Subject: Enclosed soldering robot for the workbench

Hello,

We supply equipment to small electronics makers. Their through-hole joints are still soldered by hand, and quality varies with the operator. We need an enclosed four-axis soldering robot that works joint by joint with an iron and fed wire. We expect to sell 60 a year. Build cost should stay under €25,000, with little money tied up in tooling.

Boards measure up to 120 x 160 mm and 1.6 mm thick, with parts up to 15 mm above the surface. Their tooling holes suit a 3 mm and a 4 mm pin, 60 mm apart across and 20 mm front to back. A board with its clamps weighs up to 4 kg. The operator must be able to change one board while another is soldered.

The iron must approach any joint from any direction, with its lean adjustable by 20 degrees. The tip should return within 0.05 mm, and cross from the middle of one board to the middle of the next within 1 s. Board height varies by 1 mm either way, yet no pad may see more than 5 N. The tip runs at 350 °C. Solder is 0.5 to 1.5 mm wire on 500 g spools, 70 mm across and 65 mm wide, fed at up to 25 mm/s.

With its keyboard and 24 inch VESA 100 screen, the machine must fit 1,300 mm of width and 1,400 mm of depth. It may stand 1,200 mm high at rest, whether open for loading or closed, and weigh 300 kg. Customers have 230 V, with 900 W to spare, and 6 bar air in 6 mm tube. They have no fume duct.

Nobody may reach moving parts or the hot iron during a cycle (ISO 13857, ISO 13855). A 30 N upward knock on the tip and 150 N of leaning on the keyboard support must do no damage.

Regards

# The design

**What decides the design**

Two boards need two stations inside one guard. The iron must turn about its own tip, and the tip must press softly. Sixty machines a year rule out most moulds and castings. For sizing I estimate 5.4 kg for the Z slide with spool and 2.8 kg for the head, and allow 1 kg for later tooling.

**Design decisions**

1. **The boards lie still and a gantry moves.** A moving table would need a driven axis per station. A jointed arm standing behind the work would need about 500 mm of reach, where 0.05 mm is only 0.006° at the shoulder. The gantry strokes are 400 x 350 x 100 mm.

2. **Two hand-drawn drawers load the boards.** A turntable could carry a dividing wall, but it adds a powered axis beside the operator's hands. Each drawer comes out 550 mm on two bought runners, so its fixture clears the front. Two 8 mm pins in the deck enter 8.04 mm forks over the last 14 mm and set the drawer sideways. The fixture's 3 and 4 mm pins admit a board one way round.

3. **The base is slotted profile with an 8 mm steel deck.** A 100 mm granite slab of this area weighs about 228 kg, most of the allowance. The deck weighs about 49 kg.

4. **Four 40 x 5 mm steel tubes carry the gantry.** They are 390 mm long between clamps. With rigid ends their sideways stiffness is 4 x 12EI/L³, about 14,600 N/mm. The two Y drives' rated 360 N moves them 0.025 mm, and this disappears at standstill.

5. **The electrics stand behind the work.** They need 146 mm of depth. A box that deep on the roof would raise the parked door from 1,058 to about 1,206 mm, over the limit.

**Moving the tip**

6. **Ball screws drive X, Y and Z.** Belts cost less, but their stretch adds to the position error. All four linear units share one extruded channel, 87 x 60 mm, about 2.2 m per machine.
   - X and Y: 0.32 N m on a 10 mm lead gives 2π x 0.32 / 0.010 x 0.9 = 181 N. At 3,000 rpm X runs at 500 mm/s.
   - Z: a 4 mm lead gives about 450 N against 9.2 x 9.81 = 90 N of weight. A motor brake holds it when power goes.
   - The motors total 450 W. Doubling the four 100 W motors would break the 900 W limit.

7. **Both sides of Y are driven.** With one drive, the carriages on that side would resist the racking of a head up to 555 mm away. Two drives, squared by their home switches, avoid this.

8. **A second rail carries the head's overhang.** The Z slide and head ask about 9.2 x 9.81 x 0.185 = 16.7 N m. The cross slide, an estimated 6.9 kg no farther out than 142 mm, adds up to 9.6 N m. The size 20 rail lies 117 mm below the X screw, so each guide sees about 26.3 / 0.117 = 225 N. A spacer, nominally 40 mm, is faced to the gap measured on each bridge, so the guides do not strain each other.

9. **A 20:1 worm turns the iron.** The 50 W motor gives 0.16 N m, and the unit is rated at 2.2 N m. The motor lies behind the housing, leaving the hollow spindle free for a camera and its cable. The range is 420°, more than a fixed stop pin allows. A loose ball in two curved tracks ends the turn 5° past each end.

**Heat, pressure and wire at one point**

10. **The iron tilts on an arc centred on its tip.** A hinge 104 mm away would shift the tip 36 mm over 20°. The slotted arm gives 26° and keeps the tip in place.

11. **A spring, not the air cylinder, presses the pad.** The cylinder pushes with 25 N. The iron floats 4 mm on a small rail against a 0.2 N/mm spring, which gives 0.8 to 1.6 N. With the iron's weight that makes about 1.9 to 2.7 N along the iron. Joints are taught at mid-travel. When air fails, the cylinder's return spring lifts the iron 50 mm.

12. **A knurled wheel draws the wire.** At 260°/s its 14 mm diameter feeds 32 mm/s. The pinch spring's 15.4 N becomes 15.4 x 22.8 / 14 = 25 N on the wire. The nozzle is changed with the wire size. It aims at the tip as it lies pressed to mid-travel, so that the wire meets a level board within 1 mm of it.

13. **Fume is drawn off 11 mm from the joint.** It passes to a filter unit in the cabinet, whose cassettes come out through the rear cover.

**Closing the front**

14. **A folding door closes the opening.** A light curtain must stand at least 100 mm from danger under ISO 13855, but the spool comes within 38 mm of the opening. It would also leave the iron within reach. A one-piece flap would sweep 733 mm forward of its hinge. Folded, the two leaves reach about 340 mm from the hinge. The lower leaf folds outward, and inward only about 8° until the frames' edges meet, so one coded switch is meant to watch both. Pulled 20 mm out at the fold, the door can leave its foot and the actuator in place, which the switch would not notice. The lock that I ask for at the fold must therefore report this too, and both are to be tested.

15. **The door's foot leaves room for the work.** Boards pass beneath it with parts up to 20 mm tall.

16. **The keyboard tray bears on the monitor post.** A solid block fills the 49.5 mm between them and takes a leaning hand's load.

**How the pieces are made at 60 a year**

- Shells, roof, partition and drawer fronts: 2 mm DC01 steel, laser-cut, folded and powder coated. Bends need a 2 mm inside radius.
- Rear cover, trays and folded brackets: 5052 aluminium, laser-cut, with bends where needed.
- Door frames: 6 mm 5052, laser-cut, with routed edges and tapped holes.
- Hinge plate: 4 mm S235 steel, laser-cut, tapped and zinc-plated.
- Unit housings: 6063 extrusion, sawn. Rail groove and bearing seat are milled in one set-up.
- Bridge and cross plate: laser-cut 6061, with their seats or holes machined.
- Clamps, sliders, rotary housing and most head pieces: milled 6061.
- Columns: S355 tube, sawn, chamfered and chromed.
- Spindle, spool axle and nozzle: turned 303 stainless steel.
- Feed wheel: turned and knurled O1 tool steel with a hardened rim.
- Belt cases and covers: sintered PA12. They need no mould.
- Windows and door panes: routed 4 mm polycarbonate.
- Bought: motors, drives, screws, rails, bearings, runners, air slides, iron and station, camera, safety parts, hinges, chains, PC and monitor.

**Cables and hoses**

Cables and the fume line for the moving bridge leave the cabinet through a 75 mm wide chain, where the air line joins them from the cell. A 50 mm chain leads on to the cross slide. Tied loops reach the Z slide. A 28 mm corrugated hose carries the head's lines, except the camera cable, round the spindle with slack for its full turn. Motor leads end in plugs.

**Assembly and service**

1. Build the base, then fit runners, drawers and locks. Tighten the forks with the drawers shut.
2. Erect columns and beams.
3. Build each linear unit on the bench. Fit Y, bridge, X, then Z.
4. Hang the rotary unit and add the head.
5. Fit partition and cabinet, and lay the cables.
6. Glue the hinge plate under the roof. Fit the left shell, roof, right shell and rear cover, then the keyboard tray, post and monitor.
7. Hang the door, check the switch's 5 mm gap, and test earth and stop circuits.

The spool comes off after one thumb screw. The X and Z belt cases slide off toward the front.

**Check against the brief**

- Board size: met. A centred board may be 138 mm wide and 180 mm deep.
- Parts 15 mm tall: met beneath the door, 20 mm. **Missed beneath the fume tube** at full lean, until it is moved as described under lean.
- Tooling pins: met. The fixture plate is delivered flat. Pockets up to 5 mm deep, clear of the pins, are milled into it for the leads below each board, from that board's drawing.
- 4 kg per station: met, designed for 5 kg. With about 8 kg of drawer, that puts 13 kg on runners rated for 60 kg.
- Any direction: met over both fixtures with the iron 32° from upright. The drawer's hood stands 17 mm above the board, and under a forward-leaning iron the fume tube hangs lower than 20 mm as far as 77 mm from the joint at full lean, and less far at any other. So the hood is 210 mm deep and ends 90 mm in front of a full-size board. At 280 mm it would end 20 mm in front, and the tube would meet it. Nearer the front, R is held within 45° to clear the door.
- Lean: met, 26°, from 28° to 54° from upright. At 54° the fume tube hangs less than 10 mm above the board, so taller parts must not stand under it. For 15 mm parts it must run beside the iron, where its room has to be worked out.
- Return within 0.05 mm: to be tested.
- Crossing in 1 s: **missed while X waits for the iron's full strokes**, and to be tested once it no longer does. 262 mm at 500 mm/s takes 0.52 s. Ramps of 5 m/s² add 0.1 s, and moving about 16 kg so takes 80 N of the 181 N. X waits for the iron's air slide to reach its end positions. Its 50 mm up and 50 mm down at 300 mm/s add 0.33 s, which makes almost 1 s before valve delays. The delays take it past 1 s, so X must already move during the upper 20 mm of each stroke, saving 2 x 20 / 300 = 0.13 s. At full lean the lower 30 mm, less 2 mm of float, lift the tip only 28 x cos 54° = 16.5 mm, so its way over 15 mm parts must be checked. The slide's switches report only its ends; what tells the controller that the iron has passed 30 mm has to be worked out.
- Pad force: met by calculation once the tip rests, at most 2.7 / cos 32° = 3.2 N with the iron 32° from upright and 2.7 / cos 54° = 4.6 N at full lean, where less of the iron's weight bears along it; to be confirmed. The blow at landing is not in these sums: about 0.1 kg floats, and the air slide brings it down at up to 300 mm/s. How far it must be slowed before the tip touches has to be worked out, with the time that this adds to the crossing. At 54° a board 1 mm high needs 1 / cos 54° = 1.7 mm of float, and mid-travel leaves 2 mm. A float of 3 mm would leave 1.5 mm, and the holder would meet its stop. The fume tube's mouth then still clears the board by about 0.7 mm. The wire nozzle has no spring, and the feeder's 25 N behind it. It ends 3.7 mm above the tip's lowest point, and clears a board 1 mm high by at least 3.7 - 2 x cos 28° - 1 = 0.9 mm. Set 2 mm lower, it would press on the board.
- Tip at 350 °C: met; the iron is rated to 450 °C.
- Wire and spool: met at 32 mm/s with the 1 mm nozzle fitted, and the axle takes the 70 x 65 mm spool. Other sizes need their own nozzle, so nozzles for 0.5, 0.8, 1.2 and 1.5 mm wire must come in the box; they are not in the model yet.
- Size: met with the drawers shut, about 1,150 wide, 1,225 deep and 1,058 mm high with the door parked. The folded leaves, held forward for loading, bring the depth to about 1,260 mm. A drawer fully out reaches 590 mm in front, about 1,620 mm of depth in all. Whether loading may take that room is a question for the buyer. Laying the door back straight sweeps to about 1,730 mm high.
- Mass: met. The cell is specified at 230 kg; my sum with door, monitor, post and tray is about 257 kg.
- 230 V: met. 900 W: to be tested. Motors, iron and main 24 V loads total about 740 W before losses.
- Air: met. 6 bar covers the cylinders' 5 bar, and push-in fittings in the regulator's two G1/8 ports take the 6 mm tube.
- Fume: no duct needed. Capture to be tested.
- Safe reach: with door and drawers shut, met along the pillars, where ISO 13857 asks for 10 mm behind a 6 mm gap and 38 mm remain. The gap of about 10 mm under the door's foot asks for up to 100 mm; how near the head comes to it when turned forward has to be worked out. **Missed if the door is opened during a cycle**: it has no lock, and parts that are still braking come within 38 mm of the opening. Guard locks at foot and fold must hold it shut until the drives stand still and the iron is cool enough to touch. Where they find room beside panes and gantry, and how they hold when power goes, has to be worked out. **Missed with a drawer out**: an opening about 300 x 125 mm remains, and no wall parts the stations. The drawer's back must grow to fill it once fully out, with edges that reach forward to the door and pillars, since the 588 mm long drawer comes out only 550 mm. The tip cleaner, which stands in the larger back's path, needs another place, still to be worked out. Until a safety switch reports the drawer fully out, the drives must stand still, and how the hot iron stays out of reach has to be worked out. None of the changes that I still ask for is drawn in the model below yet; all must be before it is released, locks and drawer backs among them.
- Changing one board while soldering the other: the mechanism allows it, but missed as a safe function until that opening is closed.
- 30 N on the tip: to be tested, especially at full lean.
- 150 N on the tray: to be tested at its outer corner. The bend sees about 30 MPa if the full width carries.
- Cost: not costed, so the €25,000 is not shown. Bought parts, machining and the die for the extruded channel have to be priced before release. The shared extrusion, repeated motors, hand-drawn drawers and mould-free covers serve it.

Other weak spots: the iron stays hot for minutes after the door opens, and the door has no lock. Alone, the roof sheet beside the hinge screws might see 150 MPa, an estimate close to where soft DC01 can yield. The 4 mm hinge plate underneath, 756 x 60 mm and tapped for these screws, takes 4³ / (4³ + 2³) = 89% of the bending there and leaves the sheet about 17 MPa. Behind the plate the sheet carries the load alone, though over a greater width, so it still needs a load test.

design.py (build123d, millimetres) builds the pieces and their assembly, and ends with product, the parts list, where each made piece names the folder of its shop programs. Its other words: bodies: what moves as one, the first standing still; joins: how the copies of a body hold; joints: a tree, each at 0 in the pose drawn; stops: copies that meet at the end of a range; couples: gears, screws, belts and cables; followers: pushed along until they touch; springs: their two ends; cables: drawn only; order: each copy with the way it comes from, and how far; show: about six seconds of the product at work; pushed: stays until it is moved on; slings: cloth or cord fast to two bodies; carries: the load of its use; yearly: how many are made in a year; spec: the ratings, loads, sizes and flows of such a product; drives: what moves each axis; tools: tool points with their payload; unit: two parts of one bought reducer or screw. Part 1 of 7:

FILE: design.py
"""Enclosed four-axis soldering robot: base and drawers, gantry, rotary head, enclosure and cabinet."""
import math
from contextlib import contextmanager
from functools import cache

from build123d import *


RIGHT, LEFT, BACK, FRONT, UP, DOWN = (Vector(v) for v in ((1, 0, 0), (-1, 0, 0), (0, 1, 0), (0, -1, 0), (0, 0, 1), (0, 0, -1)))
SIDES = (-1, 1)
CUT = Mode.SUBTRACT


def grid(xs, ys, zs):
    """Every combination of the given coordinates."""
    xs, ys, zs = (v if isinstance(v, (list, tuple)) else [v] for v in (xs, ys, zs))
    return [(x, y, z) for x in xs for y in ys for z in zs]


def row(first, pitch, count):
    return [first + k * pitch for k in range(count)]


def pair(span, middle=0):
    return [middle - span / 2, middle + span / 2]


def polar(radius, angle):
    """x and z of a point that lies at this angle from upright, toward +x."""
    return radius * math.sin(math.radians(angle)), radius * math.cos(math.radians(angle))


# Metric screws
PITCH = {2: 0.4, 3: 0.5, 4: 0.7, 5: 0.8, 6: 1, 8: 1.25, 10: 1.5}
CLEARANCE = {2: 2.4, 3: 3.4, 4: 4.5, 5: 5.5, 6: 6.6, 8: 9}
COUNTERBORE = {2: 4.4, 3: 6.2, 4: 8, 5: 9.5, 6: 11, 8: 14}
CAP_HEAD = {2: 3.8, 3: 5.5, 4: 7, 5: 8.5, 6: 10, 8: 13}
HEX_KEY = {2: 1.5, 3: 2.5, 4: 3, 5: 4, 6: 5, 8: 6}
SUNK_HEAD = 2.24  # head of ISO 10642, in diameters
CLINCH = {4: (5.4, 7.9, 2), 6: (8.7, 11, 4)}  # self-clinching nuts: hole, body, height
CLINCH_HOLE = {d: sizes[0] for d, sizes in CLINCH.items()}
STUD = (5, 12)  # self-clinching earth stud
LEAD_IN = 0.5
EDGE_BREAK = 0.3  # on cut edges that a hand meets
DRILL_POINT = 0.3  # of 118 degrees, in diameters
PIN_SEAT = 2.98  # press fit for a 3 mm dowel pin
DOWEL, DOWEL_FIT = (4, 10), 0.02  # pressed into one piece by this much, and as much loose in the other
DOWEL_DEPTH = DOWEL[1] / 2 + 1
SHOULDER_D = 4  # shoulder screws with an M3 thread
SEAT_PLAY = 0.04  # of a pin or arm in its milled groove
DOWEL_SLOT, DOWEL_TRAVEL = DOWEL[0] + SEAT_PLAY, 1  # the second dowel of each pair stands in a slot that points at the first
RAIL_ROOM = 0.5  # a profile rail is pushed against one flank of its groove, and the other stands off by this much

# Enclosure
WIDTH, DEPTH, HEIGHT = 840, 1020, 990
FOOT_H = 20
SHEET = 2
BEND = 2 * SHEET  # outside radius
KNEE, LEAN = 268, 114
SLOPE = math.degrees(math.atan2(LEAN, HEIGHT - KNEE))
OPENING = 604
PILLAR_TOP = 36
SEAM = 0.3
INSIDE = WIDTH / 2 - SHEET
REAR_FLANGE = 28
HEADER_H, HEADER_RETURN = 44, 22
ROOF_SKIRT = 38
BASE_SCREW_Y = row(27, 238, 5)
ROOF_SCREW_Y, ROOF_SCREW_Z = row(254, 239, 3), 966
WALL_SCREW_Y, WALL_SCREW_Z = 888, row(133, 205, 5)
DOOR_HOLES = [(324, 277), (324, 301), (365, 668)]  # x, z: alike in both pillars; the lower two on the right hold the door switch
COVER_SCREW_X, COVER_SCREW_Z = 404, row(160, 260, 4)
COVER_TOP_X, COVER_TOP_Z = pair(400), 974
WINDOW_REAR, WINDOW_TOP, WINDOW_PILLAR = 852, 921, 100
WINDOW_SILL, WINDOW_FALL = 176, 3.5  # height at the rear, and its rise to the front in degrees
WINDOW_R, WINDOW_BIG_R = 34, 135
RUBBER_W, RUBBER_LIP, RUBBER_LAP, PANE_T = 16, 3, 6, 4
RUBBER_SLOTS = (1, 3.3)  # unsqueezed, for sheet and pane: each lip gives 15%
WALL_Y = 870  # the partition's front
WALL_FLANGE = 34
WALL_FOOT_X, WALL_FOOT_Y = [-300, -60, 300], 890
FLOOR_PORT, FLOOR_PORT_D = (-158, 190), 36
CHAIN_PORT, CHAIN_PORT_SIZE = (358, 916), (66, 40)
STATION_PORT, HARNESS_PORT = (226, 449), (10, 175)
SCREEN_PORT = (950, 150)  # y, z in the right shell, wide enough for a video plug
GROMMET_D = 20
SWITCH_X, SWITCH_Z, SWITCH_BODY = 305, 289, (26, 22, 36)  # x is its sensing face, at the pillar's edge

# Folding door, as it lies shut: y into the cell and z up the pillars' face, from the knee. It stands open, laid back flat on the roof
PILLAR_L = math.hypot(LEAN, HEIGHT - KNEE)
DOOR_GAP, DOOR_T, DOOR_LAP = 6, 6, 20  # its frames stand off the pillars, and lap over them
DOOR_FACE = -DOOR_GAP - DOOR_T
DOOR_RAIL, DOOR_R, DOOR_WINDOW_R = 36, 4, 30
DOOR_FOOT, DOOR_FOLD, DOOR_SEAM, DOOR_DROP = 2, 405, 2, 12  # the drawers pass under its foot; its top edge drops this far below the pin
PANE_LAP, PANE_HOLE, PANE_CORNER = 16, 5.5, 38  # the holes leave the panes room to grow; the cut corners clear the actuator
PANE_SCREW_X, PANE_SCREW_END = row(-220, 220, 3), 80
BARREL, BARREL_PIN, BARREL_PLAY = 16, 8, 0.3  # of all four hinges
TOP_HINGE, TOP_HINGE_X, TOP_SCREW_X = (120, 4, 5), pair(634), row(-45, 30, 4)  # length, leaf thickness, knuckles
ROOF_LEAF, DOOR_LEAF = (52, 42), (30, 21)  # from the pin: the leaf's edge, its screws
HINGE_PLATE = (756, (122, 182), 4)  # under the roof, behind the header's bend
FOLD_HINGE, FOLD_HINGE_X, FOLD_SCREW_X, FOLD_LEAF = (50, 6, 3), pair(530), pair(30), (32, 18)
DOOR_PIN_Y = TOP_HINGE[1] - DOOR_GAP - BARREL / 2
DOOR_PIN_Z = (HEIGHT - SHEET + BARREL / 2 - KNEE + DOOR_PIN_Y * LEAN / PILLAR_L) * PILLAR_L / (HEIGHT - KNEE)
FOLD_PIN_Y = DOOR_FACE - BARREL / 2
LEAVES = {"Upper": (DOOR_FOLD + DOOR_SEAM / 2, DOOR_PIN_Z - DOOR_DROP), "Lower": (DOOR_FOOT, DOOR_FOLD - DOOR_SEAM / 2)}
DOOR_HANDLE_Z, DOOR_HANDLE_H = 18, 33
MAGNET_D, MAGNET_Z = 18, {"Upper": 430, "Lower": 110}  # the lower pair keeps 50 from the switch
ACTUATOR, ACTUATOR_GAP, ACTUATOR_PITCH = (13, 30, 30), 5, 18

# Base: slotted profile 45 x 90, slot 10
PROFILE, SLOT, SLOT_LIP, SLOT_DEEP, SLOT_ROOM, CORE_D = 45, 10, 4.5, 13.5, 20, 6.8
SLOT_Z = row(FOOT_H + PROFILE / 2, PROFILE, 2)
RAIL_X, RAIL_Y = INSIDE - PROFILE / 2, (6, DEPTH - 6)
CROSS_L, CROSS_Y = 2 * (INSIDE - PROFILE), [112, 786, 955]
HARNESS_D = 20
FOOT_X = 320
DECK_T = 8
DECK_Z = FOOT_H + 2 * PROFILE + DECK_T
DECK_SIDE_Y, DECK_CROSS_X = row(200, 250, 4), pair(580)
DECK_PORT, DECK_PORT_D = (0, 993), 28
DECK_WINDOW = (440, (615, 755))  # under the lock plate
STRIP_SCREWS = grid([-285, -150, 150, 285], 20, 0)
PANEL_Z = 65
KEY_X, STOP_X, STOP_DISC = -215, 215, 60
BUTTON_X = row(-124, 26, 5) + [33]
BIG_HOLE, SMALL_HOLE = 22.3, 16.2  # IEC 60947-5-1 panel holes

# Drawers
DRAWER_X, DRAWER_W, DRAWER_D, DRAWER_T = 151, 240, 588, 10
RUNNER_L, RUNNER_H, RUNNER_X, RUNNER_Y = 550, 17.5, pair(170), 15
RUNNER_FIXED, RUNNER_MOVING = [37, 261, 490], [60, 300, 515]  # screws, from the front end
DRAWER_Z = DECK_Z + RUNNER_H
FRONT_W, FRONT_Z, HOOD_D, MAT_T = 298, (120, 264), 210, 3  # the hood ends where the fume tube of a forward-leaning iron clears it
HOOD_SCREWS = grid(pair(50), HOOD_D + 13, 0)
HANDLE_PITCH, HANDLE_Z = 112, 4
INDEX_PIN, INDEX_AT = (8, 24), [(-30, 150, 0), (30, 540, 0)]  # two pins in the deck set each shut drawer sideways
FORK_W, FORK_Y, FORK_T, FORK_FLARE, FORK_SCREWS = 32, (-18, 14), 12, 3, grid(pair(21), -12, 0)
BACK_W, BACK_H, BACK_T, BACK_SCREW_X = 142, 54, 6, pair(100)
FIXTURE, FIXTURE_AT, FIXTURE_POSTS, POST_H = (175, 180, 8), (131, 380), (150, 156), 95
FIXTURE_PINS = {"Locating pin": (3, (-30, 40)), "Keying pin": (4, (30, 20))}  # unequal, so that a board fits one way only
PIN_PROUD, PIN_BODY, PIN_STUD = 2.5, (10, 4), 9  # each pin's body is drawn onto the floor of its seat by a nut
FIXTURE_HOLES = grid(row(-45, 30, 4), [0, 60], 0)
LOCK_PLATE, LOCK_Y = (540, 220, 10), 600
LOCK_PLATE_SCREWS = grid(pair(500), [650, 800], 0)
LOCK, LOCK_PITCH, ARMATURE_T = (60, 28, 32), 46, 6
ARMATURE_X, ARMATURE_Z = pair(36), 150
GUARD, GUARD_SCREW_X, GUARD_SCREW_Z = (500, 3, 93), pair(24), 146
GUARD_NOTCH = (40, 22)
DUMP_AT, SENSE_AT, VALVE_PITCH = (-90, 735), (-195, 700), 44
CLEANER_Y, CLEANER_Z, CLEANER_X = 545, 196, pair(30)
CLEANER_FOOT_Y = 617
BARRIER_AT, BARRIER_W, BARRIER_H, BARRIER_EYE = (368, 361), 42, 134, 116
BARRIER_FOOT = grid(-20, pair(22), 0)
BRACKET_T = 4

# Columns and beams
COLUMN_D, COLUMN_X, COLUMN_Y = 40, 355, [100, 786]
COLUMN_WALL = 5
CLAMP_PLAY = 0.03
CLAMP_FLANGE, CLAMP_BOSS, CLAMP_H, CLAMP_LUG = (70, 80, 13), 56, 36, 36
CLAMP_HOLES = grid(pair(54), pair(64), 0)
CLAMP_SCREW = (28, 25)  # x, z
SLIT = 2
BEAM_W, BEAM_T, BEAM_Y, BEAM_TOP = 90, 20, (60, 850), 600
TIE_L, TIE_W, TIE_T, TIE_Z, TIE_GAP = 830, 30, 20, 517, 1
CAP_L, CAP_PITCH = 120, 70
LEDGE_L, LEDGE_W, LEDGE_Z, LEDGE_X = 590, 30, 258, row(-250, 250, 3)
STATION, STATION_AT, STATION_PITCH = (168, 92, 88), (226, 449), (112, 56)

# Linear units: x runs from the screw's shoulder to the tail, z up from the mounting face
UNIT_W, UNIT_LEDGE, UNIT_NECK, UNIT_H = 87, 35, 58, 60
CHANNEL, UNIT_FLOOR, AXIS_Z = 46, 6, 37
FLOOR_STOCK, FLOOR_POCKET, POCKET_R = 2, 12, 7  # the seats of rail and bearing block are milled into the extruded floor
LEDGE_PITCH = 73
END_SCREWS, END_DOWELS = grid(0, pair(72), [9, 26]), grid(0, pair(72), 17.5)
TAIL_T, STRIP_W, STRIP_T, STRIP_Z = 14, 26, 1.5, 57.5
STRIP_SCREW_Y = pair(14)
MINI_RAIL, MINI_PITCH, MINI_H, MINI_HOLES = (15, 10), 40, 16, (20, 25)  # miniature rail 15
MINI_SINK, RAIL_START = 4.5, 6
MINI_GROOVE = (-MINI_RAIL[0] / 2 - RAIL_ROOM, MINI_RAIL[0] / 2)
SLIDER_L, SLIDER_W, SLIDER_BODY, SLIDER_TOP, SLIDER_WEB = 114, 44, 55, 62, 8
SLIDER_Z = UNIT_FLOOR + MINI_H
CARRIAGE_X = [-12, 36]
CARRIAGE_SCREWS = [p for x in CARRIAGE_X for p in grid(pair(MINI_HOLES[0], x), pair(MINI_HOLES[1]), SLIDER_Z + 5)]
TABLE_SCREWS, TABLE_DOWELS = grid(pair(72), pair(36), 0), [(-48, -18, 0), (14, 18, 0)]
SCREW_D, NUT_D, NUT_L, NUT_FLANGE, NUT_PCD = 12, 24, 30, 8, 32  # ball screw 12
NUT_SCREWS = grid(0, pair(NUT_PCD / math.sqrt(2)), pair(NUT_PCD / math.sqrt(2), AXIS_Z))
FIXED_BEARING, FLOATING_BEARING = (10, 26, 16), (8, 22, 7)  # 7000 pair and 608
BLOCK_X, BLOCK_W, BLOCK_EYE = (-FIXED_BEARING[2], 4), CHANNEL - 0.2, 21
SHIM, NIP = (19, 26, 0.3), 0.04  # the shim is chosen to suit each pair, so that its cover clamps the outer rings by this much
PAIR_SEAT = FIXED_BEARING[2] + SHIM[2] - NIP
NUT_RELIEF = (8.5, 2)  # half of it lies under the inner rings, so that the lock nut always reaches them
BLOCK_FEET = grid(-6, pair(32), 0)
BLOCK_SCREWS = grid(0, pair(34), pair(26, AXIS_Z))
BUFFER_D, BUFFER_T, BUFFER_Y, BUFFER_STUD = 10, 8, 17, 6
BUFFERS = grid(0, pair(2 * BUFFER_Y), AXIS_Z)
OVERRUN = 2  # from the end of a stroke to its buffers
BUFFER_POST = 60  # Z's upper buffers stand on posts
SENSOR_Z = 47
MOTOR_W, MOTOR_PILOT, MOTOR_SHAFT, MOTOR_PCD, MOTOR_EAR = 40, 30, (8, 25), 46, 5
MOTOR_HOLE = MOTOR_PCD / 2 / math.sqrt(2)
MOTOR_L = {"50 W": 70, "100 W": 85, "100 W brake": 122}
BELL_X, BELL_TOP, BELL_SINK = (-74, -50), 57, 6
BELL_FEET = grid(-58, pair(34), 0)
COUPLING_X, COUPLING_L = -62, 32
BELT_TEETH, PULLEY_TEETH, BELT_PITCH, BELT_W = 75, 24, 3, 9  # HTD 3M
FOLD = (BELT_TEETH - PULLEY_TEETH) * BELT_PITCH / 2
PULLEY_X, PULLEY_HUB, PULLEY_FACE, PULLEY_RIM = -25, 7.5, 10.3, 1.2
PLATE_T, PLATE_Y, CASE_D, CASE_WALL = 8, (-103, UNIT_W / 2), 26, 2
PLATE_X = BLOCK_X[0] - PLATE_T
CASE_BACK, CASE_LUG, CASE_LUGS = 4, 4, grid(0, [-45, 22], 8)
CASE_TAB, CASE_TAB_Y, CASE_TAB_Z, CASE_TAB_T = 22, -38, 55, 3
CASE_SCREWS = grid(-PLATE_T / 2, pair(12, CASE_TAB_Y), CASE_TAB_Z)
HOOD_Y, HOOD_Z, HOOD_L = (PLATE_Y[0], -50), (4, UNIT_H), {"X": 104, "Z": 145}
HOOD_BOSSES = grid(0, pair(22, -FOLD), 9.5)
STROKE = {"Y": 350, "X": 400, "Z": 100}
X_TRAVEL = 155  # what is left of X to the right
FIRST_STOP = BLOCK_X[1] + BUFFER_T + OVERRUN + NUT_FLANGE + SLIDER_L // 2  # the slider's middle, nearest to the motor
SLIDER_AT = {"Y": FIRST_STOP + STROKE["Y"], "X": FIRST_STOP + X_TRAVEL, "Z": FIRST_STOP + BUFFER_POST}
THREAD_L = {axis: FIRST_STOP + BUFFER_POST * (axis == "Z") + stroke + SLIDER_L // 2 + OVERRUN + BUFFER_T for axis, stroke in STROKE.items()}
UNIT_START = {"Y": -166, "X": BLOCK_X[0], "Z": BLOCK_X[0]}
UNIT_SCREW_X = {"Y": row(-94, 138, 5), "X": row(33, 158, 4), "Z": row(19, 120, 3)}
UNIT_DOWELS = {axis: grid([xs[0] + 40, xs[-1] - 40], -LEDGE_PITCH / 2, 0) for axis, xs in UNIT_SCREW_X.items()}
SENSOR_X = {"Y": 80, "X": 80, "Z": 86}
LEAD = {"Y": 10, "X": 10, "Z": 4}
PLUG_D, PLUG_L = 15, 44  # on the motors' leads; it passes every hole on its way
R_TURN, R_MIDDLE = 420, 120  # the hose is slackest at the middle of the turn

# Bridge
Y_SHOULDER = 661
Y_SLIDER = Y_SHOULDER - SLIDER_AT["Y"]
Y_TABLE, Y_TABLE_T = (185, 335), 12
SHOE_Y, SHOE_T, SHOE_SCREWS = 215, 10, grid(pair(28), [235, 320], 0)
SHOE_DOWELS = grid(0, [228, 325], 0)
SHOE_Z = BEAM_TOP + SLIDER_TOP + Y_TABLE_T
BRIDGE_Y, BRIDGE_T, BRIDGE_L, BRIDGE_TOP = 385, 11, 780, 765
BRIDGE_LAND = 1  # left standing beside the guide rail when the front is milled
BRIDGE_BELLY, BRIDGE_LOW = 606, 576
GUSSET_X, GUSSET_T, GUSSET_L, GUSSET_H, GUSSET_TOE, GUSSET_FLAT = pair(60), 10, 115, 68, 8, 16
GUSSET_FEET, GUSSET_BACKS = [-75, -22], [18, 52]
X_SHOULDER, X_Z = 253, 720
X_SLIDER = X_SHOULDER - SLIDER_AT["X"]
GUIDE, GUIDE_PITCH, GUIDE_H, GUIDE_HOLES, GUIDE_SINK = (20, 17.5, 520), 60, 30, (50, 32), 8.5  # profile rail 20
GUIDE_AT, GUIDE_CARRIAGE = (-20, 603), 25
GUIDE_GROOVE = (GUIDE_AT[1] - GUIDE[0] / 2, GUIDE_AT[1] + GUIDE[0] / 2 + RAIL_ROOM)  # the rail rests on the lower flank
GUIDE_SCREW_X = row(-4 * GUIDE_PITCH, GUIDE_PITCH, 9)
X_TABLE, X_TABLE_W, X_TABLE_T = (-60, 90), 56, 8
CROSS_X, CROSS_Z, CROSS_T = (-20, 90), (580, 924), 12
CROSS_BACK = BRIDGE_Y - SLIDER_TOP - X_TABLE_T
CROSS_SCREWS, CROSS_DOWELS = grid([-5, 80], 0, pair(36, X_Z)), grid([-5, 80], 0, X_Z)
SPACER_SCREWS = grid(pair(GUIDE_HOLES[0], GUIDE_CARRIAGE), 0, pair(GUIDE_HOLES[1], GUIDE_AT[1]))
CROSS_SINK = 7
Z_X, Z_SHOULDER = 35, 909
LOOP_CLIP_Z = 900  # holds the lines that loop over to the Z slide

# Energy chains
CHAIN_H, CHAIN_WALL, CHAIN_TONGUE, CHAIN_HOLES = 34, 1.5, 24, 30
TRAY_X, TRAY_W, TRAY_SCREW_X = (-270, 110), 64, row(-240, 160, 3)
CHAIN_Z = BRIDGE_TOP + BRACKET_T
X_CHAIN_W, X_CHAIN_R, X_CHAIN_LOOP, X_CHAIN_Y, X_CHAIN_ENDS = 50, 80, -125, 358, (60, 45)
Y_CHAIN_W, Y_CHAIN_R, Y_CHAIN_LOOP, Y_CHAIN_X = 75, 63, 251, CHAIN_PORT[0]
SHELF_W, SHELF_L, SHELF_H, SHELF_MIDDLE, SHELF_DROP = 60, 70, 36, X_CHAIN_Y - CROSS_BACK, 24
SHELF_X = X_CHAIN_ENDS[1] + CHAIN_HOLES / 2
Y_CHAIN_ENDS = (BRIDGE_Y + BRIDGE_T / 2, WALL_Y - SHELF_MIDDLE - CHAIN_HOLES / 2)
Y_TRAY = (85, 245, 405)  # width, front, rear

# Z slide
R_AT, TIP_Z = (45, 200), 306
Z_BACK, Z_T = CROSS_BACK - CROSS_T - SLIDER_TOP, 10
Z_FRONT = Z_BACK - Z_T
Z_PLATE_X, Z_PLATE_Z, Z_WING = (-10, 100), (584, 960), (-68, 752)
Z_SLIDER = Z_SHOULDER - SLIDER_AT["Z"]
HUB_BOX, HUB_BOX_AT, HUB_BOX_PITCH = (58, 160, 30), (69, 714), (42, 128)
VALVES_AT, VALVES_PITCH = (76, 932), 36
THROTTLE_AT, THROTTLE_PITCH = [(6, 770), (6, 722)], 26
SPOOL_AT, SPOOL_D, SPOOL_W = (-70, 172, 890), 70, 65
WING_HOLES_Z = [850, 866, 918, 934]
SPOOL_POST_X, SPOOL_SHELF_Z = -110, 797
SPOOL_SCREWS = grid(pair(18, 2), 0, SPOOL_SHELF_Z + 24)
AXLE_D, AXLE_L, AXLE_THREAD, AXLE_COLLAR = 12, 114, 14, 24
HOSE_D, CLIP_OUT, CLIP_PITCH, CLIP_H = 28, 17, 38, 16
HOSE_TOP, HOSE_BEND, HOSE_SLIT = (-42, 770), 36, (622, 668)
HOSE_LOOP = [(-50, 214, 540), (-32, 255, 490), (-5, 325, 462), (40, 388, 455), (100, 392, 455), (118, 340, 452)]  # slack for the whole turn of R

# Rotary unit: origin on the R axis, in the housing's underside
GEARBOX, GEARBOX_FRONT, GEARBOX_Z = (110, 72, 42), -31, 530
LID_T, CAVITY, CAVITY_FLOOR, LID_SPIGOT = 12, 48, 9, 2
SPINDLE_BEARING, BEARING_EYE = (25, 37, 7), 33  # 6805
WORM_RATIO, WORM_X, WORM_Z, WORM_D, WORM_ROOM = 20, 28, 21, 16, 20  # module 1, 2 starts, 40 teeth
WORM_BEARING, WORM_BEARING_Y, WORM_FLOAT = (6, 19, 6), -20, 0.5  # 626, floating; a 7000 pair at the other end takes the thrust
WORM_BELL, WORM_SPIGOT, WORM_BELL_SINK = (54, MOTOR_W, 53), 2, 11
WORM_BELL_SCREWS = grid(pair(43), pair(16), 0)
WORM_STUB = (-18, -7)  # for the coupling
WHEEL_PLAY = 0.1  # between the spindle's bearings, so that the lock nut sets their preload
LID_SCREWS = [(-48, -22, 0), (48, -22, 0), (-36, 22, 0), (48, 22, 0)]
LID_HANGERS = grid([-30, 5, 40], Z_BACK - Z_T / 2 - R_AT[1], 0)
LID_DOWELS = grid([-44, 50], LID_HANGERS[0][1], 0)
RIB_X, RIB_T, RIB_L, RIB_H = -49, 8, 34, 76
RIB_FOOT, RIB_BACKS = 16, [24, 48]
PLUG_AT = (-17, 20)
SPINDLE_D, SPINDLE_BORE, SPINDLE_END, SPINDLE_THREAD = 30, 14, 64, 9
SPINDLE_RELIEF, RELIEF_UNDER = (22.7, 2.5), 1  # the thread's relief reaches under the upper bearing
SPINDLE_SHOULDER = GEARBOX_Z - TIP_Z
SPINDLE_SEAT = GEARBOX[2] + LID_T
KEY_W, KEY_L = 5, 16  # DIN 6885
SPINDLE_PORT_Z, SPINDLE_PORT_D, CAMERA_SCREW_Z = 186, 12, 78
CAMERA_SEAT, CABLE_WAY = 64, 13
LAMP_AT = (15, 15, -2)
DRUM_D, DRUM_Z, DRUM_GROOVES, GROOVE_W = 56, (195, 223.4), [7, 13], 1.1
STOP_BALL, STOP_R, STOP_TRACK = 6, 23.2, (6.2, 2.8)  # a loose ball in two curved tracks ends R 5 degrees past its range
STOP_ARC, STOP_BALL_AT = R_TURN / 2 + 5, -R_MIDDLE / 2

# Head: origin at the iron's tip
COLLAR_D, COLLAR_H, COLLAR_FLAT, COLLAR_W, COLLAR_SCREW, COLLAR_SEAT = 50, 16, 30, 56, -19.5, 10
ARC_R, ARC_W, ARC_T, ARC_ENDS, ARC_SLOT = 104, 30, 8, (-20, 58), (-16, 54)
ARC_PITCH = 44
ARC_SAG = ARC_R - math.sqrt(ARC_R**2 - (ARC_PITCH / 2) ** 2)
COLLAR_Z = [ARC_R - ARC_SAG / 2, 136, 167]
COLLAR_HOLES = [(-ARC_PITCH / 2, 0, -ARC_SAG / 2), (ARC_PITCH / 2, 0, -ARC_SAG / 2), (0, 0, ARC_SAG / 2)]
PRESSER = (64, 6, 22)
IRON_TILT, TILT_RANGE, IRON_D = 32, (-3.9, 22.4), 14
AIR_W, AIR_Y, AIR_CARRIAGE, AIR_HOLES, AIR_END = 30, (9, 16, COLLAR_FLAT), 50, (22, 16), 5
IRON_STROKE, IRON_CARRIAGE, IRON_SCREWS = 50, 100, row(ARC_R - 25, 25, 3)
SADDLE_Z, SADDLE_GAP = (71, 137), 0.5
SWITCH_SIZE = (3.5, 3, 16)  # position switches in the air slides' grooves
CUSHION_X, CUSHION_Y, CUSHION_L, CUSHION_STROKE = (-15, 31), -12, 27, 4  # the iron floats by this much
CUSHION_RAIL, CUSHION_H, CUSHION_HOLES, CUSHION_SINK = (7, 4.8), 8, (8, 12), 2.3  # miniature rail 7
CUSHION_RAIL_SCREWS = grid(pair(15), 0, 0)
CUSHION_SPRING, CUSHION_SPRING_X, CUSHION_SCREW_L = (0.4, 5.4, 10, 15, 11), 17.5, 16  # wire, outside, coils, free, fitted: 0.8 to 1.6 N
CUSHION_LOW = IRON_CARRIAGE - CUSHION_L / 2
HOLDER_X, HOLDER_T, HOLDER_Z = (-10, 22), 4, (CUSHION_LOW - CUSHION_SCREW_L, CUSHION_LOW - CUSHION_STROKE)
IRON_SHOULDER, IRON_NECK = 76, 12
FUME_X, FUME_D, FUME_Z = 26, 8, (58, 122)  # the line's diameter; the tube's knee and top
FUME_PIPE, FUME_BEND, FUME_MOUTH = (6, 0.5), 20, (0, 7.5, 10)  # with the iron pressed to mid-travel, its mouth is 11 from the joint, behind the tip
FEED_TILT, FEED_RISE, FEED_STROKE, FEED_X, FEED_CARRIAGE, FEED_SCREWS = -45, 2, 30, -82, 94, [114, 142]  # the wire is aimed this far above the resting tip, where it lies when pressed
FEED_BODY_Z, FEED_BODY_X, FEED_BODY_T, FEED_FLOOR = (50, 98), (-20, 19), 12, 3.5
FEED_ROOM_Z, FEED_ROOM_X = (57, 91), (-16.5, 15)
WIRE_D, WIRE_WAY, WHEEL_D, WHEEL_Z, WHEEL_W = 1, 1.8, 14, 70, 14  # the way takes wire of 0.5 to 1.5
NOZZLE_BORE = WIRE_D + 0.2  # the nozzle is changed with the wire's size
BITE = 0.15  # of the knurl, into the wire
WHEEL_X = -(WHEEL_D + WIRE_D) / 2
ROLLER = (3, 10, 4)  # 623
ROLLER_X, LEVER_PIVOT, LEVER_SCREW_L = (ROLLER[1] + WIRE_D) / 2 - BITE, (8, 84), 12
LEVER_X, LEVER_Z, LEVER_TAB, LEVER_SWING = (2, 12.5), (58, 89), (7, 46), (-3.4, 6)
PINCH_SPRING, PINCH_AT = (0.6, 4, 8.5, 15.5, 11.5), (4.5, -2, 61.2)  # 15 N, which is 25 N on the wire
WIRE_SENSOR = ((-14, 5.5), 11.6, 10)
FEED_BODY_SCREWS = [(-11, 0, 86), (7, 0, 60)]
GEAR_D, GEAR_L, GEAR_PITCH, GEAR_SHAFT = 16, 52, 12, 3
NOZZLE_Z, NOZZLE_THREAD = (4, 56), 18
WIRE_GUIDE, WIRE_MOUTH = (3, 65.5), 2.4  # the nozzle's tail reaches up to the nip, with a funnel
NOZZLE_NOSE = [(3.2, 0), (3.2, 8), (4.8, 11), (4.8, 14), (6, 15)]  # diameter, length
BOX_X, BOX_Y, BOX_Z, BOX_D = -98, (42, 96), (119, 175), 28
BOX_BOSSES = [(-21, -22), (21, 22)]
HEAD_BOARD, HEAD_BOARD_HOLES, BOARD_T, BOARD_SPACER = (46, 34), [(-19, 13), (19, -13)], 1.6, 8
BOX_PORT, BOX_PORT_D = (0, -15), 18
CONNECTOR, CONNECTOR_V, CONNECTOR_SCREWS = (54, 26, 28), -42, grid(pair(36), 0, 0)
BOX_LEG = pair(26, COLLAR_Z[2])
HOSE_END, HOSE_SKEW, HOSE_TAB = (-3, 74, BOX_LEG[0] - 2 * BRACKET_T), 45, 48  # the lower clip's seat, its turn, the tab's width

# Cabinet
PANEL_Y, PANEL_T, PANEL_SIZE, PANEL_MIDDLE = 887, 4, (760, 530), 600
PANEL_POSTS = [(-362, 701), (362, 701), (-325, 360), (325, 360)]
DIN_Z, DIN_L, DIN_H, DIN_SCREW_X = 780, 680, 7.5, row(-300, 300, 3)
DIN_X = {"Breaker": -305, "Mains filter": -245, "Drive supply": -160, "Control supply": -65, "Contactor-1": 10, "Contactor-2": 75, "Safety relay": 140, "Terminal row": 245}
DRIVE_X, DRIVE_Z, DRIVE_PITCH = row(142, 56, 4) + [-320], 480, 130  # R, Z, X, right Y, left Y
PC_AT, PC_PITCH = (-175, 470), (216, 110)
IO_AT, IO_BOARD, IO_HOLES = (20, 480), (110, 80), grid(pair(100), pair(70), 0)
EARTH_AT, COVER_EARTH_AT, SHELL_EARTH_Z, WALL_EARTH_X, DECK_EARTH = (-330, 640), (-360, 320), 550, -220, (-120, 925)
EARTH_STUDS = {  # each sheet's own: the spot under the lug, the way it points, the sheet's thickness
    "Mounting plate": ((EARTH_AT[0], PANEL_Y + PANEL_T, EARTH_AT[1]), BACK, PANEL_T),
    "Rear cover": ((COVER_EARTH_AT[0], DEPTH - SHEET, COVER_EARTH_AT[1]), FRONT, SHEET),
    "Left shell": ((-COVER_SCREW_X, DEPTH - 2 * SHEET, SHELL_EARTH_Z), FRONT, SHEET),
    "Right shell": ((COVER_SCREW_X, DEPTH - 2 * SHEET, SHELL_EARTH_Z), FRONT, SHEET),
    "Roof": ((0, DEPTH - 2 * SHEET, COVER_TOP_Z), FRONT, SHEET),
    "Partition": ((WALL_EARTH_X, WALL_FOOT_Y, DECK_Z + SHEET), UP, SHEET)}
EXTRACTOR, EXTRACTOR_AT, EXTRACTOR_PITCH = (300, 104, 195), (205, 964), (320, 60)
FILTER_X, FILTER_W, FILTER_RIM = row(-95, 95, 3), 86, 20
FAN_AT, FAN_PITCH, FAN_T = (-270, 890), 105, 25
INLET_AT, INLET_CUT, INLET_PITCH = (-250, 250), (28, 48), 40  # IEC 60320 C14
VENTS = [(-110, 215)]

# Air supply, outside on the right shell: y, z
AIR_UNIT_AT, AIR_UNIT_PITCH = (975, 330), 44
AIR_IN_AT, AIR_IN_D = (700, 135), 14
AIR_PORT, AIR_PORT_X, AIR_PORT_Z = (9.73, 0.907, 6), 16, 26  # G1/8: diameter, pitch, length; one port on either side of the service unit

# Monitor and keyboard
MAST_Y, MAST_Z, MAST_SCREW_Z = 72, (24, 598), SLOT_Z
MAST_FRONT = MAST_Y - PROFILE / 2
MONITOR, MONITOR_AT, MONITOR_TURN, MONITOR_TILT = (314, 540, 45), (545, -60, 554), -7, 5
VESA = 100
ARM_X, ARM_Z = WIDTH / 2 + 1.5 * PROFILE, pair(70, 550)
DESK_X, DESK_Z, DESK_FLAT, DESK_L, DESK_FALL, DESK_LIP = (356, 724), (122, 168), 34, 146, 11, 16
DESK_SCREW_Z = 136
DESK_SCREWS = grid([372, 404], 0, DESK_SCREW_Z)
DESK_BAR, DESK_BOLTS = (70, 25), grid(pair(PROFILE, WIDTH / 2 + PROFILE), 0, DESK_SCREW_Z)
KEYBOARD = (354, 140)


# Features

def reach(size):
    return size if isinstance(size, (tuple, list)) else (-size / 2, size / 2)


def at(point, z=UP, x=None):
    return Plane(point, x_dir=x, z_dir=z).location


def moved(spots, x=0, y=0, z=0):
    return [(p[0] + x, p[1] + y, p[2] + z) for p in spots]


def block(x, y, z, mode=Mode.ADD):
    """A box; each size is a width about zero, or (from, to)."""
    (x0, x1), (y0, y1), (z0, z1) = reach(x), reach(y), reach(z)
    with Locations(((x0 + x1) / 2, (y0 + y1) / 2, (z0 + z1) / 2)):
        Box(abs(x1 - x0), abs(y1 - y0), abs(z1 - z0), mode=mode)


def rod(d, spots, way, length, mode=Mode.ADD):
    with Locations(*[at(p, way) for p in spots]):
        Cylinder(d / 2, length, align=(Align.CENTER, Align.CENTER, Align.MIN), mode=mode)


def outline(points):
    """A polygon; a third number rounds that corner."""
    with BuildSketch() as sketch:
        turn = sum(a[0] * b[1] - a[1] * b[0] for a, b in zip(points, [*points[1:], points[0]]))
        Polygon(*[p[:2] for p in (points if turn > 0 else points[::-1])], align=None)
        for x, y, *r in points:
            if r and r[0]:
                fillet(sketch.vertices().sort_by_distance((x, y, 0))[0], r[0])
    return sketch.sketch


def both(half):
    return half + [(-p[0], *p[1:]) for p in half[::-1]]


def panel(x, y, r=0):
    (x0, x1), (y0, y1) = reach(x), reach(y)
    return outline([(x0, y0, r), (x1, y0, r), (x1, y1, r), (x0, y1, r)])


def hexagon(across):
    return outline([polar(across / math.sqrt(3), 60 * k + 30) for k in range(6)])


def prism(sketch, plane, span, mode=Mode.ADD):
    """The sketch, extruded from one offset of the plane to another."""
    start, end = reach(span)
    extrude(plane.offset(start).location * sketch, amount=end - start, dir=plane.z_dir, mode=mode)


def turned(points, mode=Mode.ADD):
    """A profile of (radius, z), revolved about z."""
    revolve(Plane.XZ.location * outline(points), Axis.Z, mode=mode)


def hole(kind, size, spots, way, depth, head=0):
    """Holes that enter at the spots and run along the way.
    drill: size is the diameter. seat: a fit with a lead-in. dowel: the same, ending in the drill's point. tap: a blind thread over its core hole. tap through.
    clear: for a screw of that size, counterbored by head. sink: countersunk for it."""
    r = (CLEARANCE[size] if kind in ("clear", "sink") else size) / 2
    if kind == "tap":
        core = r - PITCH[size] / 2
        side = [(r, 0), (r, depth), (core, depth), (core, depth + 2 * PITCH[size])]
    elif kind in ("seat", "dowel"):
        side = [(r + LEAD_IN, 0), (r, LEAD_IN), (r, depth)]
    elif kind == "sink":
        side = [(SUNK_HEAD * size / 2, 0), (r, SUNK_HEAD * size / 2 - r), (r, depth)]
    elif head:
        side = [(COUNTERBORE[size] / 2, 0), (COUNTERBORE[size] / 2, head), (r, head), (r, depth)]
    else:
        side = [(r, 0), (r, depth)]
    with BuildPart() as tool:
        turned([(0, 0), *side, (0, side[-1][1] + DRILL_POINT * size * (kind == "dowel"))])
    with Locations(*[at(p, way) for p in spots]):
        add(tool.part, mode=CUT)


def dowel_slot(spot, way, along):
    """A milled slot with a lead-in, which holds its dowel sideways only."""
    with BuildPart() as tool:
        with BuildSketch():
            SlotCenterToCenter(DOWEL_TRAVEL, DOWEL_SLOT)
        extrude(amount=DOWEL_DEPTH)
        with BuildSketch():
            SlotCenterToCenter(DOWEL_TRAVEL, DOWEL_SLOT + 2 * LEAD_IN)
        extrude(amount=LEAD_IN, taper=45)
    with Locations(at(spot, way, along)):
        add(tool.part, mode=CUT)


def dowel_holes(spots, way, tight=False):
    """For a pair of dowels: two press fits, or a sliding fit and a slot."""
    first, second = spots
    if tight:
        hole("dowel", DOWEL[0] - DOWEL_FIT, spots, way, DOWEL_DEPTH)
    else:
        hole("dowel", DOWEL[0] + DOWEL_FIT, [first], way, DOWEL_DEPTH)
        dowel_slot(second, way, (Vector(second) - Vector(first)).normalized())


def arc_band(radius, width, ends):
    """A curved slot about the origin, with round ends."""
    with BuildSketch() as band:
        SlotArc(Edge.make_three_point_arc(polar(radius, ends[0]), polar(radius, sum(ends) / 2), polar(radius, ends[1])), width)
    return band.sketch


def slit(x, y, z):
    """A saw cut that lets a clamp close."""
    block(x, y, z, CUT)


def flange(plane, a, b, leg, t=SHEET, angle=90):
    """Bends a leg from the edge a-b of a wall that lies on the plane, to the right of that edge; the inside radius is t.
    The leg is a length or an outline (along the edge, outward). Gives the leg's plane."""
    along = Vector(b) - Vector(a)
    edge = plane.location * Location(Vector(a), (0, 0, math.degrees(math.atan2(along.Y, along.X))))
    height = 2 * t if angle > 0 else -t
    hinge = Axis((0, 0, height), RIGHT if angle > 0 else LEFT).located(edge)
    revolve(edge * Plane.XZ.location * panel((0, along.length), (0, t)), hinge, abs(angle))
    bent = Plane(edge * Location((0, 0, height), (angle, 0, 0)) * Location((0, 0, -height)))
    prism(outline(leg) if isinstance(leg, list) else panel((0, along.length), (0, leg)), bent, (0, t))
    return bent


def cut_edges(sheet, t=SHEET):
    """The long straight edges of a sheet's narrow faces."""
    narrow = [f for f in sheet.faces().filter_by(GeomType.PLANE) if 2 * f.area < t * sum(e.length for e in f.edges())]
    return [e for f in narrow for e in f.edges().filter_by(GeomType.LINE) if e.length > 3 * t]


def break_edges(edges):
    """Brushed by hand before coating, on pieces that are too large for the tumbler."""
    chamfer(edges, EDGE_BREAK)


def threads(d, spots, way, depth, male=False, pitch=None):
    return [{"male": male, "d": d, "pitch": pitch or PITCH[d], "from": list(p), "to": list(Vector(p) + way * depth)} for p in spots]


# The parts list: each piece's function, and what the product says of it

shapes, pieces = {}, {}
ALU, EXTRUDED, BENT_ALU, STEEL, STAINLESS = "aluminium 6061-T6", "aluminium 6063-T6", "aluminium 5052-H32", "steel DC01", "stainless steel 303"
GREY, BLUE, SILVER, BLACK = "#b3b1ad paint", "#9fbfc9 paint", "aluminium", "black plastic"


def made(name, material, finish, *sizes, **words):
    def listed(make):
        shapes[name] = lambda: make(*sizes)
        pieces[name] = {"folder": name.lower().replace(" ", "_"), "material": material, "finish": finish, **words}
        return make
    return listed


def bought(name, sold_as, material, finish, grams, *sizes, **words):
    def listed(make):
        shapes[name] = lambda: make(*sizes)
        pieces[name] = {"bought": sold_as, "material": material, "finish": finish, "grams": grams, **words}
        return make
    return listed


def standard(name, sold_as, make, *sizes, **words):
    shapes[name] = lambda: make(*sizes)
    pieces[name] = {"bought": sold_as, **words}
    return name


# Standard parts

def shank(d, length):
    return [(d / 2, 0.12 * d - length), (0.38 * d, -length), (0, -length)]


def make_cap_screw(d, length):
    with BuildPart() as screw:
        turned([(0, d), (CAP_HEAD[d] / 2 - d / 12, d), (CAP_HEAD[d] / 2, 0.9 * d), (CAP_HEAD[d] / 2, 0), (d / 2, 0), *shank(d, length)])
        prism(hexagon(HEX_KEY[d]), Plane.XY, (0.45 * d, d), CUT)
    return screw.part


def make_button_screw(d, length, rim=0):
    r, h = (0.95 if d < 6 else 0.875) * d, 0.55 * d
    with BuildPart() as screw:
        skirt = [(r, 0.36 * h), (rim / 2, 0.3 * h), (rim / 2, 0)] if rim else [(r, 0.15 * h), (r, 0)]
        turned([(0, h), (0.42 * d, h), (0.72 * d, 0.66 * h), *skirt, (d / 2, 0), *shank(d, length)])
        prism(hexagon(0.64 * d), Plane.XY, (0.2 * d, h), CUT)
    return screw.part


def make_countersunk_screw(d, length):
    with BuildPart() as screw:
        turned([(0, 0), (SUNK_HEAD * d / 2, 0), (d / 2, (1 - SUNK_HEAD) * d / 2), *shank(d, length)])
        prism(hexagon(0.64 * d), Plane.XY, (-0.4 * d, 0), CUT)
    return screw.part


def make_set_screw(d, length):
    with BuildPart() as screw:
        turned([(0, 0), (d / 2, 0), *shank(d, length)])
        prism(hexagon(d / 2), Plane.XY, (-0.48 * d, 0), CUT)
    return screw.part


def make_tapping_screw(d, length):
    with BuildPart() as screw:
        turned([(0, 0.8 * d), (0.96 * d, 0.8 * d, 0.4 * d), (0.96 * d, 0), (d / 2, 0), *shank(d, length)])
        block(d, 0.2 * d, (0.4 * d, d), CUT)
        block(0.2 * d, d, (0.4 * d, d), CUT)
    return screw.part


def make_nut(d, across, height):
    with BuildPart() as nut:
        prism(hexagon(across), Plane.XY, (0, height))
        Cylinder(d / 2, 3 * height, mode=CUT)
    return nut.part


def make_pin(d, length):
    with BuildPart() as pin:
        rod(d, [(0, 0, 0)], UP, length)
        chamfer(pin.edges().filter_by(GeomType.CIRCLE), 0.1 * d)
    return pin.part


def make_ring(bore, outside, width):
    with BuildPart() as ring:
        rod(outside, [(0, 0, 0)], UP, width)
        rod(bore, [(0, 0, 0)], UP, width, CUT)
    return ring.part


def make_clinch_nut(d):
    seat, body, height = CLINCH[d]
    with BuildPart() as nut:
        turned([(d / 2, -0.9), (seat / 2, -0.9), (seat / 2, 0), (body / 2, 0), (body / 2, height), (d / 2, height)])
    return nut.part


def make_stud(d, length):
    with BuildPart() as stud:
        turned([(0, 0), (d / 2, 0), *[(r, -z) for r, z in shank(d, length)]])
    return stud.part


def make_lock_nut(d, across, height, overall):
    """With a nylon insert."""
    with BuildPart() as nut:
        add(make_nut(d, across, height))
        turned([(d / 2, height), (0.47 * across, height), (0.4 * across, overall), (d / 2, overall)])
    return nut.part

@bought("Buffer", f"polyurethane bumper {BUFFER_D} x {BUFFER_T} with stud M4 x {BUFFER_STUD}, 1.5 J", "TPU", "black rubber", 1.6, threads=threads(4, [(0, 0, 0)], DOWN, BUFFER_STUD, True))
def make_buffer():
    with BuildPart() as buffer:
        turned([(0, BUFFER_T), (0.44 * BUFFER_D, BUFFER_T), (BUFFER_D / 2, 0), (2, 0), *shank(4, BUFFER_STUD)])
    return buffer.part


def make_shoulder_screw(length, thread):
    """Its shoulder seats on z = 0."""
    r = SHOULDER_D / 2 - 0.01
    with BuildPart() as screw:
        turned([(0, length + 3), (3.2, length + 3), (3.5, length + 2.7), (3.5, length), (r, length), (r, 0), (1.5, 0), *shank(3, thread)])
        prism(hexagon(2), Plane.XY, (length + 1, length + 3), CUT)
    return screw.part


@bought("Thumb screw", "knurled thumb screw M4 x 10, head 11", "stainless steel A2", "stainless steel", 4, threads=threads(4, [(0, 0, 0)], DOWN, 10, True))
def make_thumb_screw():
    with BuildPart() as screw:
        turned([(0, 5), (5, 5), (5.5, 4.5), (5.5, 0.5), (5, 0), (2, 0), *shank(4, 10)])
    return screw.part


def make_locating_pin(d):
    """Its body seats on z = 0. A short land, then a taper from which a tilted board comes free."""
    r, h = PIN_BODY[0] / 2 - 0.005, PIN_BODY[1]
    top = h + PIN_PROUD
    with BuildPart() as pin:
        turned([(0, top), (d / 2 - 0.7, top, 0.5), (d / 2, top - 1.8), (d / 2, h), (r, h), (r, LEAD_IN), (r - LEAD_IN, 0), (2, 0), *shank(4, PIN_STUD)])
    return pin.part


def make_ball(d):
    with BuildPart() as ball:
        Sphere(d / 2)
    return ball.part


@made("Cushion spring", "spring steel", "bright steel", *CUSHION_SPRING)
@made("Pinch spring", "spring steel", "bright steel", *PINCH_SPRING)
def make_spring(wire, outside, coils, free, fitted):
    return make_ring(outside - 2 * wire, outside, fitted)


def make_standoff(d, across, length, stud):
    """Hexagonal, with a stud below and a thread in its top."""
    with BuildPart() as post:
        prism(hexagon(across), Plane.XY, (0, length))
        rod(d, [(0, 0, 0)], DOWN, stud)
        rod(d, [(0, 0, length)], DOWN, min(length - 1, 2.5 * d), CUT)
    return post.part


def standoff(name, d, across, length, stud, grams):
    bought(name, f"hexagon standoff, male-female, M{d} x {length}", "free-cutting steel", "zinc steel", grams, d, across, length, stud,
           threads=threads(d, [(0, 0, 0)], DOWN, stud, True) + threads(d, [(0, 0, length)], DOWN, min(length - 1, 2.5 * d)))(make_standoff)


def bearing(name, sold_as, sizes):
    bore, outside, width = sizes
    split = bore + 0.32 * (outside - bore)
    standard(f"{name} inner ring", sold_as, make_ring, bore, split, width)
    standard(f"{name} outer ring", sold_as, make_ring, split + 0.1, outside, width)


SCREWS = {"Cap": ("ISO4762", make_cap_screw), "Button": ("ISO7380", make_button_screw), "Countersunk": ("ISO10642", make_countersunk_screw), "Set": ("ISO4026", make_set_screw)}
standard("Tapping screw", "TAPPING 2.9x16", make_tapping_screw, 2.9, 16)
standard("Short tapping screw", "TAPPING 2.9x13", make_tapping_screw, 2.9, 13)
standard("Clinch nut M4", "CLINCH M4", make_clinch_nut, 4)
standard("Clinch nut M6", "CLINCH M6", make_clinch_nut, 6)
standard("Earth stud", "STUD M5x12", make_stud, *STUD)
standard("Dowel pin", "ISO2338 {}x{}".format(*DOWEL), make_pin, *DOWEL)
standard("Index pin", "ISO2338 {}x{}".format(*INDEX_PIN), make_pin, *INDEX_PIN)
standard("Stop ball", f"BALL {STOP_BALL}", make_ball, STOP_BALL)
standard("Roller pin", "ISO2338 3x10", make_pin, 3, 10)
standard("Panel nut", "ISO4032 M6", make_nut, 6, 10, 5.2)
standard("Inlet nut", "ISO4032 M3", make_nut, 3, 5.5, 2.4)
standard("Pin nut", "ISO4032 M4", make_nut, 4, 7, 3.2)
standard("Earth nut", "ISO4032 M5", make_nut, 5, 8, 4.7)
standard("Axle nut", "ISO7040 M8", make_lock_nut, 8, 13, 6.8, 9.2)
standard("Fan nut", "ISO10511 M4", make_lock_nut, 4, 7, 3.2, 5)
standard("Nozzle nut", "ISO4035 M5", make_nut, 5, 8, 2.7)
standard("Pressure nut", "ISO4035 M5", make_nut, 5, 8, 2.7)
bought("Shell screw", "flanged button head screw M6 x 12", "stainless steel A2", "stainless steel", 4.6, 6, 12, 13.6, threads=threads(6, [(0, 0, 0)], DOWN, 12, True))(make_button_screw)
for name, length, thread in (("Cushion screw", CUSHION_SCREW_L, 6), ("Lever screw", LEVER_SCREW_L, 3)):
    bought(name, f"shoulder screw {SHOULDER_D} x {length}, M3 x {thread}", "stainless steel A2", "stainless steel", 2.5, length, thread, threads=threads(3, [(0, 0, 0)], DOWN, thread, True))(make_shoulder_screw)
for name, (d, _) in FIXTURE_PINS.items():
    bought(name, f"locating pin {d} with tapered nose, body {PIN_BODY[0]} h6, stud M4, hardened", "steel", "ground steel", 3.5, d, threads=threads(4, [(0, 0, 0)], DOWN, PIN_STUD, True))(make_locating_pin)
bought("Bearing shim", "shim ring DIN 988, 19 x 26, 0.3 to 0.6 to suit", "steel", "bright steel", 0.6, *SHIM)(make_ring)
bearing("Floating bearing", "BEARING 608", FLOATING_BEARING)
bearing("Spindle bearing", "BEARING 6805", SPINDLE_BEARING)
bearing("Worm bearing", "BEARING 626", WORM_BEARING)
bearing("Pinch roller", "BEARING 623", ROLLER)
PAIR = "angular contact ball bearing pair 7000 DB, 10 x 26 x 16, sealed"
bought("Fixed bearing inner ring", PAIR, "bearing steel", "bright steel", 13, FIXED_BEARING[0], 17, FIXED_BEARING[2])(make_ring)
bought("Fixed bearing outer ring", PAIR, "bearing steel", "bright steel", 25, 17.1, *FIXED_BEARING[1:])(make_ring)
standoff("Fixture post", 5, 10, POST_H, 8, 66)
standoff("Panel spacer", 6, 13, PANEL_Y - WALL_Y - SHEET, 9, 16)
standoff("Board spacer", 3, 5.5, BOARD_SPACER, 3, 1.4)
standoff("Buffer post", 4, 8, BUFFER_POST, BUFFER_STUD, 25)


@bought("Slot nut M6", "T-slot nut for profile, slot 10, M6, drop-in with ball, steel", "mild steel", "zinc steel", 19, 6, threads=threads(6, [(0, 0, 1.8)], DOWN, 9.3))
@bought("Slot nut M8", "T-slot nut for profile, slot 10, M8, drop-in with ball, steel", "mild steel", "zinc steel", 18, 8, threads=threads(8, [(0, 0, 1.8)], DOWN, 9.3))
def make_slot_nut(d):
    half = [(4.85, 1.8), (4.85, 0), (7.5, 0), (7.5, -5), (5, -7.5)]
    with BuildPart() as nut:
        prism(outline(half + [(-u, v) for u, v in half[::-1]]), Plane.YZ, (-8, 14))
        with Locations((11.4, 0, -7)):
            Sphere(2)  # the sprung ball
        Cylinder(d / 2, 30, mode=CUT)
    return nut.part


# Base

def profile_section():
    """Slotted profile, 45 across and 90 high."""
    half, floor = PROFILE / 2, SLOT_ROOM / 2 - SLOT_LIP
    groove = [(1, SLOT / 2), (-SLOT_LIP, SLOT / 2), (-SLOT_LIP, SLOT_ROOM / 2), (-2 * SLOT_LIP, SLOT_ROOM / 2), (-SLOT_DEEP, floor)]
    groove = outline(groove + [(u, -v) for u, v in groove[::-1]])
    with BuildSketch() as section:
        RectangleRounded(PROFILE, 2 * PROFILE, 3)
        RectangleRounded(PROFILE - 6, 19, 2, mode=CUT)
        with GridLocations(PROFILE - 12, 2 * PROFILE - 12, 2, 2):
            RectangleRounded(7, 7, 1, mode=CUT)
        with GridLocations(1, PROFILE, 1, 2):
            Circle(CORE_D / 2, mode=CUT)
        with Locations(*[Location((s * half, v), 90 - 90 * s) for s in SIDES for v in pair(PROFILE)], *[Location((0, s * PROFILE), 90 * s) for s in SIDES]):
            add(groove, mode=CUT)
    return section.sketch


@made("Side rail", EXTRUDED, SILVER)
def make_side_rail():
    """Runs along y; the screws of the cross rails enter from +x."""
    with BuildPart() as rail:
        prism(profile_section(), Plane.XZ, (-RAIL_Y[1], -RAIL_Y[0]))
        hole("clear", 8, grid(PROFILE / 2, CROSS_Y, pair(PROFILE)), LEFT, PROFILE, head=SLOT_DEEP)
    return rail.part


@made("Cross rail", EXTRUDED, SILVER)
def make_cross_rail():
    with BuildPart() as rail:
        prism(profile_section(), Plane.YZ, CROSS_L)
        for side in SIDES:
            hole("tap through", 8, grid(side * CROSS_L / 2, 0, pair(PROFILE)), LEFT * side, 22)
        hole("drill", HARNESS_D, [(0, -PROFILE / 2, 0)], BACK, PROFILE)
    return rail.part


@bought("Foot", "machine foot, fixed base M8 x 12, base 50, 150 kg", "zinc steel", BLACK, 60, threads=threads(8, [(0, 0, 0)], UP, 12, True))
def make_foot():
    with BuildPart() as foot:
        turned([(0, -FOOT_H), (25, -FOOT_H), (25, 7 - FOOT_H), (12, -6), (0, -6)])
        prism(hexagon(19), Plane.XY, (-6, 0))
        rod(8, [(0, 0, 0)], UP, 12)
    return foot.part


DECK_SCREWS = grid(pair(2 * RAIL_X), DECK_SIDE_Y, 0) + grid(DECK_CROSS_X, CROSS_Y[:2], 0) + [(0, CROSS_Y[2], 0)]
COLUMNS = grid(pair(2 * COLUMN_X), COLUMN_Y, 0)
RUNNERS = [side * DRAWER_X + x for side in SIDES for x in RUNNER_X]
BARRIER_SCREWS = [(side * (BARRIER_AT[0] + x), BARRIER_AT[1] + y, 0) for side in SIDES for x, y, _ in BARRIER_FOOT]
EXTRACTOR_SCREWS = grid(pair(EXTRACTOR_PITCH[0], EXTRACTOR_AT[0]), pair(EXTRACTOR_PITCH[1], EXTRACTOR_AT[1]), 0)


@made("Deck", "mild steel S235", "#b9b9b6 paint")
def make_deck():
    """Its top lies on z = 0."""
    with BuildPart() as deck:
        prism(panel(2 * INSIDE - 1, (BEND, DEPTH - 5), 5), Plane.XY, (-DECK_T, 0))
        prism(panel(*DECK_WINDOW, 10), Plane.XY, (-DECK_T, 0), CUT)
        rod(DECK_PORT_D, [(*DECK_PORT, 0)], DOWN, DECK_T, CUT)
        hole("tap through", 5, [(*DECK_EARTH, 0)], DOWN, DECK_T)
        hole("clear", 6, DECK_SCREWS, DOWN, DECK_T)
        hole("clear", 4, STRIP_SCREWS, DOWN, DECK_T)
        hole("seat", INDEX_PIN[0] - DOWEL_FIT, [p for side in SIDES for p in moved(INDEX_AT, side * DRAWER_X)], DOWN, DECK_T)
        hole("tap through", 6, [p for x, y, _ in COLUMNS for p in moved(CLAMP_HOLES, x, y)] + LOCK_PLATE_SCREWS + grid(WALL_FOOT_X, WALL_FOOT_Y, 0), DOWN, DECK_T)
        hole("tap through", 4, grid(RUNNERS, [RUNNER_Y + y for y in RUNNER_FIXED], 0) + BARRIER_SCREWS + EXTRACTOR_SCREWS, DOWN, DECK_T)
        break_edges(cut_edges(deck.part, DECK_T) + deck.edges().filter_by(GeomType.CIRCLE).group_by(Axis.Z)[0])  # with the holes' burrs on the underside
    return deck.part


@made("Control strip", STEEL, BLUE)
def make_control_strip():
    """Its face lies on y = 0, its lower edge on z = 0."""
    half, top, face = OPENING / 2 - 1, 2 * PROFILE, Plane.XZ.offset(-SHEET)
    with BuildPart() as strip:
        prism(panel(2 * half, (BEND, top - BEND)), face, (0, SHEET))
        flange(face, (-half, top - BEND), (half, top - BEND), 28, angle=-90)
        flange(face, (half, BEND), (-half, BEND), 14, angle=-90)
        break_edges(cut_edges(strip.part))
        rod(BIG_HOLE, grid([KEY_X, STOP_X], 0, PANEL_Z - FOOT_H), BACK, SHEET, CUT)
        rod(SMALL_HOLE, grid(BUTTON_X, 0, PANEL_Z - FOOT_H), BACK, SHEET, CUT)
        rod(CLINCH_HOLE[4], moved(STRIP_SCREWS, z=top), DOWN, SHEET, CUT)
    return strip.part
